**Kick-off: 200 µL pipette tip**

Laboratories use a fresh tip for every liquid, so that no sample carries over. We need a disposable tip for hand pipettes that work on an air cushion, at 200 million a year.

**Pipette**
- The nose is 4.75 mm across at its end, widens by 0.07 mm per mm, and seats 7 mm inside the tip.
- The joint is airtight. It takes at most 40 N to mount and 30 N to eject, and holds against a 5 N pull.
- The ejector starts 0.5 to 2 mm above the tip and travels 4 mm.
- Slimmer noses of other makes go in deeper. The tip should seal on those too; sizes vary, so collect samples.

**Rack**
- 96 holes of 5.8 mm at 9 mm pitch. Tips stand upright unaided and clear each other.
- The deck carries the tip while the pipette is pressed in. The tip must not sink into the hole, nor suffer where it seals or touches the sample.

**Liquid**
- Holds 200 µL with at least 2 mm of air below the nose.
- Draws 200 µL of water in one second at no more than 4 kPa of suction.
- The user can see the liquid and check 10, 50 and 100 µL by eye, within 10%.
- With its pipette it must satisfy ISO 8655-2.

**Size and handling**
- Reaches 30 mm into a vessel through a 5 mm opening.
- At most 60 mm long and 0.3 g, to limit rack height and waste.
- The point bends no more than 1 mm when touched off against a vessel with 0.2 N.

**Environment**
- Used from 4 °C upwards with water, buffers, ethanol and dilute bleach.
- Survives steam at 121 °C for 20 minutes.
- Nothing may leach from glues, coatings or release agents.
- Yellow, the colour code for this volume.

Processes and suppliers are open.

## Design

**What the tip has to do**

The pipette meters the volume. The tip has to seal, hold the liquid, let go of it cleanly and come off again. Three loads matter: the push onto the nose, which the rack deck carries back; the ejector's push on the mouth; and 0.2 N sideways at the point.

**Dividing up the length**

The 200 µL must fit between a long reach and a short tip. A barrel that holds the whole charge and still suits narrow vessels is too long: with a bore growing from 0.8 to only 3 mm, the liquid alone needs about 63 mm, over the 60 mm limit. A short, fat barrel loses the 30 mm reach.

I choose a barrel 34.1 mm long, 4.7 mm across at its top, with a bore of 3.8 mm there. It holds 150 µL. The other 50 µL stands in the collar above, so a full charge reaches 38.0 mm from the point. With an overall length of 50.5 mm, the seated nose ends at 43.5 mm, leaving 5.5 mm of air.

**Gripping a nose without a hard push**

The obvious socket is a plain cone that presses over the whole 7 mm. With 0.04 mm of press on the diameter, its total grip is about 2π × 1500 MPa × 0.8% × 0.65 mm × 7 mm = 340 N. At a friction of 0.2 that takes about 80 N to mount, twice the limit.

So only three rounded rings press, 1.0, 1.6 and 2.2 mm below the rim. Their crests lie on a cone of 5.2 mm at the rim, narrowing by 0.07 mm per mm like the nose. The wall stands 0.05 mm a side behind them. The nose meets them 0.04 / 0.07 = 0.57 mm before its seat and stretches them by 0.04 / 5.13 = 0.8%.

I estimate the total grip at 103 N, still to be tested. Mounting then takes 103 × (0.2 + 0.035) = 24 N, and ejection 103 × (0.2 − 0.035) = 17 N. The half angle of 2° is far below the friction angle, so the joint locks itself.

Below the rings the wall closes in to 4.75 mm at 7 mm deep, where it just touches the nose's end and stops the tip rocking. Two further rings, 7.8 and 9.7 mm deep with crests of 4.59 and 4.42 mm, are for slimmer noses. The standard nose stops short of them.

A lead-in 5.7 mm wide at the mouth centres the nose. The rim flares to 7.3 mm, which gives the ejector a flat face 0.8 mm wide.

**Standing on a 5.8 mm hole**

The tip needs a shoulder wider than the hole. A thin flange there would be trapped in a one-piece mould cavity, because the collar just above it is narrower; a split cavity would leave seams. A solid collar out to the same width releases well, but brings the tip to about 0.32 g, and its 1.2 mm wall cools about three times as slowly as one of 0.68 mm.

Ten ribs carry the tip's own weight and the push of the pipette. They grow out of the collar 2.2 mm below the rim, so they don't stiffen the seal rings unevenly, and end square at 6.25 mm across. That overlaps the hole's edge by 0.225 mm a side. Each end is 0.7 mm wide, so together they bear on 10 × 0.7 × 0.225 = 1.58 mm². The 40 N the brief allows needs at least 40 / 33 = 1.2 mm², as the material yields at about 33 MPa. Six ends of 0.45 mm would bear on only 0.6 mm²; 24 N would press on them with 40 MPa, and as they yielded the tip could sink into the hole.

A bare barrel would have at least 0.43 mm of play a side, measured at its root fillet. When such a tip lies against the edge, the far ribs fall inside the hole: with four ribs it topples, with six it stays up only just, and the push can come almost wholly on two. So a fin runs on below each rib and centres the barrel. The fins are 5.6 mm across at the shoulder, which leaves 0.1 mm of play a side and keeps at least 0.12 mm of every rib on the deck. They begin 31 mm above the point, clear of the reach.

**Barrel, point and orifice**

The barrel wall grows from 0.25 mm at the top of the bevelled point to 0.45 mm at the shoulder, where the barrel's bending moment is greatest. I estimate 0.6 mm of bend at 0.2 N.

The orifice is 0.4 mm. One second for 200 µL means 1.6 m/s through it, or 1.3 kPa of velocity pressure. With entry loss, friction and the liquid column, the suction is about 2.5 kPa. At 0.3 mm the velocity pressure alone is 4 kPa. The end face is only 0.8 mm across, so little liquid can cling to it.

Three raised bands sit at the heights where the bore holds 10, 50 and 100 µL. Each is 0.4 mm wide and 0.05 mm high. A fainter band marks the top of the bevel.

**Material**

Polystyrene softens below 121 °C, and polyethylene comes too close to melting. Medical-grade polypropylene stands the steam and the listed liquids, stretches 0.8% and springs back, and is clear enough in thin walls to show the liquid through a yellow tint. No coating or second material touches the sample.

**Moulding 200 million a year**

Injection moulding forms the ribs, rings and bore in one shot. A 64-cavity tool at an estimated 7 s cycle needs 200 million / 64 × 7 s, about 6,100 hours a year.

- **Outside:** a seamless sleeve forms it, so the outline widens towards the rim. Rib and fin flanks have 0.5° of draft. The bands are low and ramped on their upper edge to slip out.
- **Bore:** a core pin forms it, with its thin end held central in a vented bush. The rings are grooves in the pin; they keep the tip on it as the tool opens, then stretch by about 2% as the tip is stripped off.
- **Gate:** a tunnel gate enters the collar between two ribs, below the seal rings. Its drop-shaped scar stays within about 6.5 mm diameter, clear of nose, ejector and deck.
- **Flow:** the collar wall is 0.62 to 0.68 mm, and the barrel thins steadily to the point, so the resin must be a high-flow grade.
- **Ejection:** a stripper plate pushes on the flat rim.

**Bought parts and assembly**

Only resin and yellow colour are bought. There is nothing to assemble: tips are moulded, inspected, then bagged or racked by 96 and sterilised. The user presses the pipette straight in.

**Check against the brief**

- **Volume and air:** met; 5.5 mm of air on the standard nose, and 2.5 mm if a slimmer one goes 10 mm deep.
- **Mounting, ejection, hold:** to be tested. For frictions of 0.12 to 0.28 I estimate 16 to 32 N on, and 9 to 25 N off.
- **Ejector travel:** met; with the largest gap 2 mm of push remains, and 0.57 mm frees the tip.
- **Airtightness, slimmer noses, ISO 8655-2:** to be tested. Ring crests may flatten under an estimated 30 to 50 MPa, and 0.01 mm of error on their diameter moves the seat by 0.14 mm. Sample noses of other makes are still to be collected and measured.
- **Rack spacing:** met; 1.7 mm between rims, at least 1.4 mm if two tips lie towards each other.
- **Standing upright:** met by geometry; the fins keep every rib on the deck wherever the tip lies, even in a hole of 5.9 mm, where the ribs overlap by 0.175 mm and the play is 0.16 mm.
- **Mounting in the rack:** to be tested; 40 N on 1.58 mm² gives 25 MPa, below the material's yield of about 33 MPa. A tip as far off centre as the fins allow presses about 1.6 times as hard on the ribs that overlap least: 24 MPa at the expected 24 N, but 41 MPa at 40 N. Those ribs could then dent at their outer corners, away from seal and sample, so the test must include off-centre tips at 40 N. If such a tip sinks, the ribs must be 0.17 mm wider over their whole length, which makes their ends about 0.87 mm wide and keeps them below yield.
- **Suction:** to be tested; about 2.5 kPa estimated.
- **Marks:** met by geometry; the edges of the 10 µL band lie 4% either side.
- **Reach:** met; 31 mm of barrel below the fins, and 4.3 mm across at 30 mm.
- **Length and mass:** met; 50.5 mm and 0.28 g.
- **Bending at the point:** to be tested; 0.6 mm estimated.
- **Steam, cold, liquids and leaching:** the material suits them; to be tested on moulded tips.
- **Colour and visibility:** met by the clear yellow tint.
- **Volume a year:** met by one such tool if the 7 s cycle holds.

design.py (build123d, millimetres) builds the pieces and their assembly, and ends with product, the parts list, where each made piece names the folder of its shop programs. Its other words: bodies: what moves as one, the first standing still; order: each copy with the way it comes from, and how far; stands: false if it is held, hung or bolted down; yearly: how many are made in a year; spec: the ratings, loads, sizes and flows of such a product.

FILE: design.py
from math import pi

from build123d import *


# Outside; heights are from the point, depths from the top of the rim
LENGTH = 50.5
RIM_D, RIM_LAND, FLARE_DEPTH = 7.3, 0.15, 0.9
COLLAR_D = 6.55
NECK_D, NECK_DEPTH = 6.5, 2.2  # where the ribs grow out of the collar
SHOULDER_D, SHOULDER_DEPTH = 5.1, 16.4
BARREL_D = 4.7
BEVEL_D, BEVEL_H = 1.3, 2.6
POINT_D = 0.8
ROOT_R = 0.12  # inside corners at the ribs and the shoulder
NECK_Z, SHOULDER_Z = LENGTH - NECK_DEPTH, LENGTH - SHOULDER_DEPTH

# Ribs: their ends stand on the standard "tip hole 200" of 5.8; they narrow toward them by half a degree a side, the draft
RIBS, RIB_END_D = 10, 6.25
RIB_TOP_W, RIB_END_W = 0.95, 0.7

# Guide: a fin below each rib centres the barrel in the hole; 5.6 across at the shoulder
GUIDE = ((4.3, -3), (5.55, -1), (5.61, 0.2))  # diameters and heights from the shoulder; the fins start in the barrel and end in the ribs
GUIDE_LOW_W, GUIDE_TOP_W = 0.34, 0.4

# Socket: standard "tip 200", which takes the nose "tip cone 200"
SOCKET_D, SOCKET_TAPER, SOCKET_DEPTH = 5.2, 0.07, 10
NOSE_DEPTH, NOSE_PRESS = 7, 0.04
EJECTOR_GAP, EJECTOR_TRAVEL = 1, 4
LEAD_IN_D, LEAD_IN_DEPTH = 5.7, 0.6
# The nose presses on the three seal rings alone, whose crests lie on the standard's cone where the collar has no ribs.
# The wall stands back round them and closes in further down, so that it just touches the nose's end and steadies it.
SEAL_RINGS = (1.0, 1.6, 2.2)  # depths
RELIEF, RELIEF_DEPTH = 0.05, 2.5
DEEP_RINGS = ((7.8, 0.03), (9.7, 0.05))  # depth and height; they seal on the slimmer noses of other makes
RING_R = 0.6  # section of the rings

# Liquid bore
SHOULDER_BORE, BEVEL_BORE = 3.8, 0.8
ORIFICE_D = 0.4

# Graduations
MARKS_UL = (10, 50, 100)
BAND_W, BAND_H = 0.4, 0.05
FAINT_W, FAINT_H = 0.2, 0.03  # the band at the top of the bevel
BAND_RAMP = 0.1  # on each band's upper edge, so that it strips from the mould

# Gate mark: the sheared end of the tunnel gate, a drop with its point down
DROP_R, DROP_DEPTH, DROP_TAIL = 0.3, 2.9, 0.65
DROP_H, DROP_SLOPE = 0.1, 45  # it rises from inside the wall to the neck's diameter
DROP_Y, DROP_Z = DROP_H - NECK_D / 2, LENGTH - DROP_DEPTH


def socket_d(depth):
    return SOCKET_D - SOCKET_TAPER * depth


def barrel_d(z):
    return BEVEL_D + (BARREL_D - BEVEL_D) * (z - BEVEL_H) / (SHOULDER_Z - BEVEL_H)


def level(microlitres):
    """Height to which this volume fills the barrel."""
    taper = (SHOULDER_BORE - BEVEL_BORE) / (SHOULDER_Z - BEVEL_H)
    in_bevel = pi / 12 * BEVEL_H * (ORIFICE_D**2 + ORIFICE_D * BEVEL_BORE + BEVEL_BORE**2)
    bore = (BEVEL_BORE**3 + 12 / pi * taper * (microlitres - in_bevel)) ** (1 / 3)
    return BEVEL_H + (bore - BEVEL_BORE) / taper


def half_section(*steps):
    """Outline from the axis out through (diameter, height) steps and back to the axis."""
    return [(0, steps[0][1]), *[(d / 2, z) for d, z in steps], (0, steps[-1][1])]


def bore():
    """The open passage from orifice to mouth."""
    with BuildPart() as passage:
        with BuildSketch(Plane.XZ):
            Polygon(half_section(
                (ORIFICE_D, 0),
                (BEVEL_BORE, BEVEL_H),
                (SHOULDER_BORE, SHOULDER_Z),
                (socket_d(SOCKET_DEPTH), LENGTH - SOCKET_DEPTH),
                (socket_d(RELIEF_DEPTH) + 2 * RELIEF, LENGTH - RELIEF_DEPTH),
                (socket_d(LEAD_IN_DEPTH) + 2 * RELIEF, LENGTH - LEAD_IN_DEPTH),
                (LEAD_IN_D, LENGTH),
            ), align=None)
            for depth, height in [*[(depth, 0) for depth in SEAL_RINGS], *DEEP_RINGS]:
                with Locations((socket_d(depth) / 2 - height + RING_R, LENGTH - depth)):
                    Circle(RING_R, mode=Mode.SUBTRACT)
        revolve(axis=Axis.Z)
    return passage.part


def guide():
    """The fins below the ribs, joined at the axis until the bore is cut."""
    with BuildPart() as fins:
        for k in range(RIBS // 2):
            for width, z in ((GUIDE_LOW_W, SHOULDER_Z + GUIDE[0][1]), (GUIDE_TOP_W, SHOULDER_Z + GUIDE[-1][1])):
                with BuildSketch(Plane.XY.offset(z)):
                    Rectangle(RIM_D, width, rotation=k * 360 / RIBS)
            loft()
        with BuildSketch(Plane.XZ):
            Polygon(half_section(*[(d, SHOULDER_Z + h) for d, h in GUIDE]), align=None)
        revolve(axis=Axis.Z, mode=Mode.INTERSECT)
    return fins.part


def gate_section(size=1):
    """The drop, which is also the section of the tunnel that leaves it."""
    with BuildSketch() as drop:
        Circle(size * DROP_R)
        Polygon((-size * DROP_R, 0), (0, -size * DROP_TAIL), (size * DROP_R, 0), align=None)
    return drop.sketch


def make_tip():
    with BuildPart() as tip:
        # Collar wall with its ribs, which are rounded at the root and trimmed to a cone
        with BuildSketch(Plane.XZ):
            Polygon(half_section((SHOULDER_D, SHOULDER_Z), (NECK_D, NECK_Z)), align=None)
        revolve(axis=Axis.Z)
        for k in range(RIBS // 2):
            for width, z in ((RIB_END_W, SHOULDER_Z), (RIB_TOP_W, NECK_Z)):
                with BuildSketch(Plane.XY.offset(z)):
                    Rectangle(RIM_D, width, rotation=k * 360 / RIBS)
            loft()
        fillet(tip.edges().filter_by(GeomType.HYPERBOLA), ROOT_R)
        with BuildSketch(Plane.XZ):
            Polygon(half_section((RIB_END_D, SHOULDER_Z), (NECK_D, NECK_Z)), align=None)
        revolve(axis=Axis.Z, mode=Mode.INTERSECT)

        # Flared rim
        with BuildSketch(Plane.XZ):
            Polygon(half_section((NECK_D, NECK_Z), (COLLAR_D, LENGTH - FLARE_DEPTH), (RIM_D, LENGTH - RIM_LAND), (RIM_D, LENGTH)), align=None)
        revolve(axis=Axis.Z)

        # Barrel with its bevelled point and graduations
        with BuildSketch(Plane.XZ):
            Polygon(half_section((POINT_D, 0), (BEVEL_D, BEVEL_H), (BARREL_D, SHOULDER_Z)), align=None)
            for z, width, height in [(BEVEL_H, FAINT_W, FAINT_H), *[(level(ul), BAND_W, BAND_H) for ul in MARKS_UL]]:
                crest, top = barrel_d(z) + 2 * height, z + width / 2
                Polygon(half_section((crest, top - width), (crest, top - BAND_RAMP), (barrel_d(top), top)), align=None)
        revolve(axis=Axis.Z)
        fillet(tip.edges().filter_by(GeomType.CIRCLE).filter_by(lambda edge: abs(edge.radius - BARREL_D / 2) < 1e-4), ROOT_R)

        add(guide())

        # Gate mark
        with BuildSketch(Plane(origin=(0, DROP_Y, DROP_Z), x_dir=(1, 0, 0), z_dir=(0, -1, 0))):
            add(gate_section())
        extrude(amount=DROP_H, taper=DROP_SLOPE)

        add(bore(), mode=Mode.SUBTRACT)
    return tip.part


if __name__ == "__main__":
    assembly = Compound(children=[
        Location((0, 0, 0)) * make_tip(),  # Tip-1
    ])

WEDGE = round(NOSE_PRESS / SOCKET_TAPER, 2)  # travel of the nose from first touch to its seat
GRIP_N, FRICTION = 103, 0.2  # the seal rings press on the seated nose with this force
MOUNT_N = round(GRIP_N * (FRICTION + SOCKET_TAPER / 2))
EJECT_N = round(GRIP_N * (FRICTION - SOCKET_TAPER / 2))
TOUCH_N, TOUCH_TRAVEL = 0.2, 0.6  # the barrel bends 3 mm a newton at its point
GRAMS = 0.28
WEIGHT_N = round(GRAMS / 100, 4)
ON_COLLAR = [0, -NECK_D / 2, NECK_Z]
ON_RIM = [0, -(RIM_D + LEAD_IN_D) / 4, LENGTH]
TAPER = ["friction of the nose in the stretched seal rings"]
RACK = "tip hole 200"

product = {
    "name": "200 µL pipette tip",
    "yearly": 200_000_000,
    "pieces": {"Tip": {"folder": "tip", "material": "PP medical", "finish": "clear #dfe39a plastic"}},
    "bodies": {"tip": ["Tip-1"]},
    "order": [{"put": ["Tip-1"]}],
    "stands": False,
    "spec": {
        "size": [RIM_D, RIM_D, LENGTH],
        "grams": GRAMS,
        "mates": [["Tip-1", "tip 200"]],
        "wetted": ["Tip-1"],
        "meets": ["water", "ethanol", "bleach", "autoclave"],
        "range_c": [4, 121],
        # Liquid enters and leaves by the orifice, 200 µL in a second; only air passes the mouth
        "flows": [{"of": "water", "bar": 0.02, "in": [0, 0, 0.1], "out": [0, 0, LENGTH - LEAD_IN_DEPTH], "bore": 0.35}],
        # After the first act the hand holds the pipette, whose nose and ejector move the tip; its springs are not in the curves
        "acts": [
            {"act": "tip into rack", "mate": RACK, "from": 0, "to": SHOULDER_Z, "grip": "Tip-1", "at": ON_COLLAR, "hold": "rack",
             "by": ["weight"], "curve": [[0, -WEIGHT_N], [SHOULDER_Z, -WEIGHT_N]], "source": "worked"},
            {"act": "tip on", "mate": "tip cone 200", "from": 0, "to": NOSE_DEPTH, "grip": "Tip-1", "at": ON_COLLAR, "hold": "rack",
             "by": TAPER, "curve": [[0, 0], [NOSE_DEPTH - WEDGE, 0], [NOSE_DEPTH, MOUNT_N]], "source": "worked"},
            {"act": "lift", "mate": RACK, "from": 0, "to": SHOULDER_Z, "grip": "Tip-1", "at": ON_COLLAR, "hold": "rack",
             "by": ["weight"], "curve": [[0, WEIGHT_N], [SHOULDER_Z, WEIGHT_N]], "source": "worked"},
            {"act": "touch off the drop", "mate": "vessel wall", "from": 0, "to": TOUCH_TRAVEL, "grip": "Tip-1", "at": ON_COLLAR, "hold": "vessel",
             "by": ["bending of the barrel"], "curve": [[0, 0], [TOUCH_TRAVEL, TOUCH_N]], "source": "worked"},
            {"act": "tip eject", "mate": "tip cone 200", "from": 0, "to": EJECTOR_TRAVEL, "grip": "Tip-1", "at": ON_RIM, "hold": "pipette",
             "by": TAPER, "curve": [[0, 0], [EJECTOR_GAP, 0], [EJECTOR_GAP + 0.05, EJECT_N], [EJECTOR_GAP + WEDGE, 0], [EJECTOR_TRAVEL, 0]], "source": "worked"},
        ],
    },
}
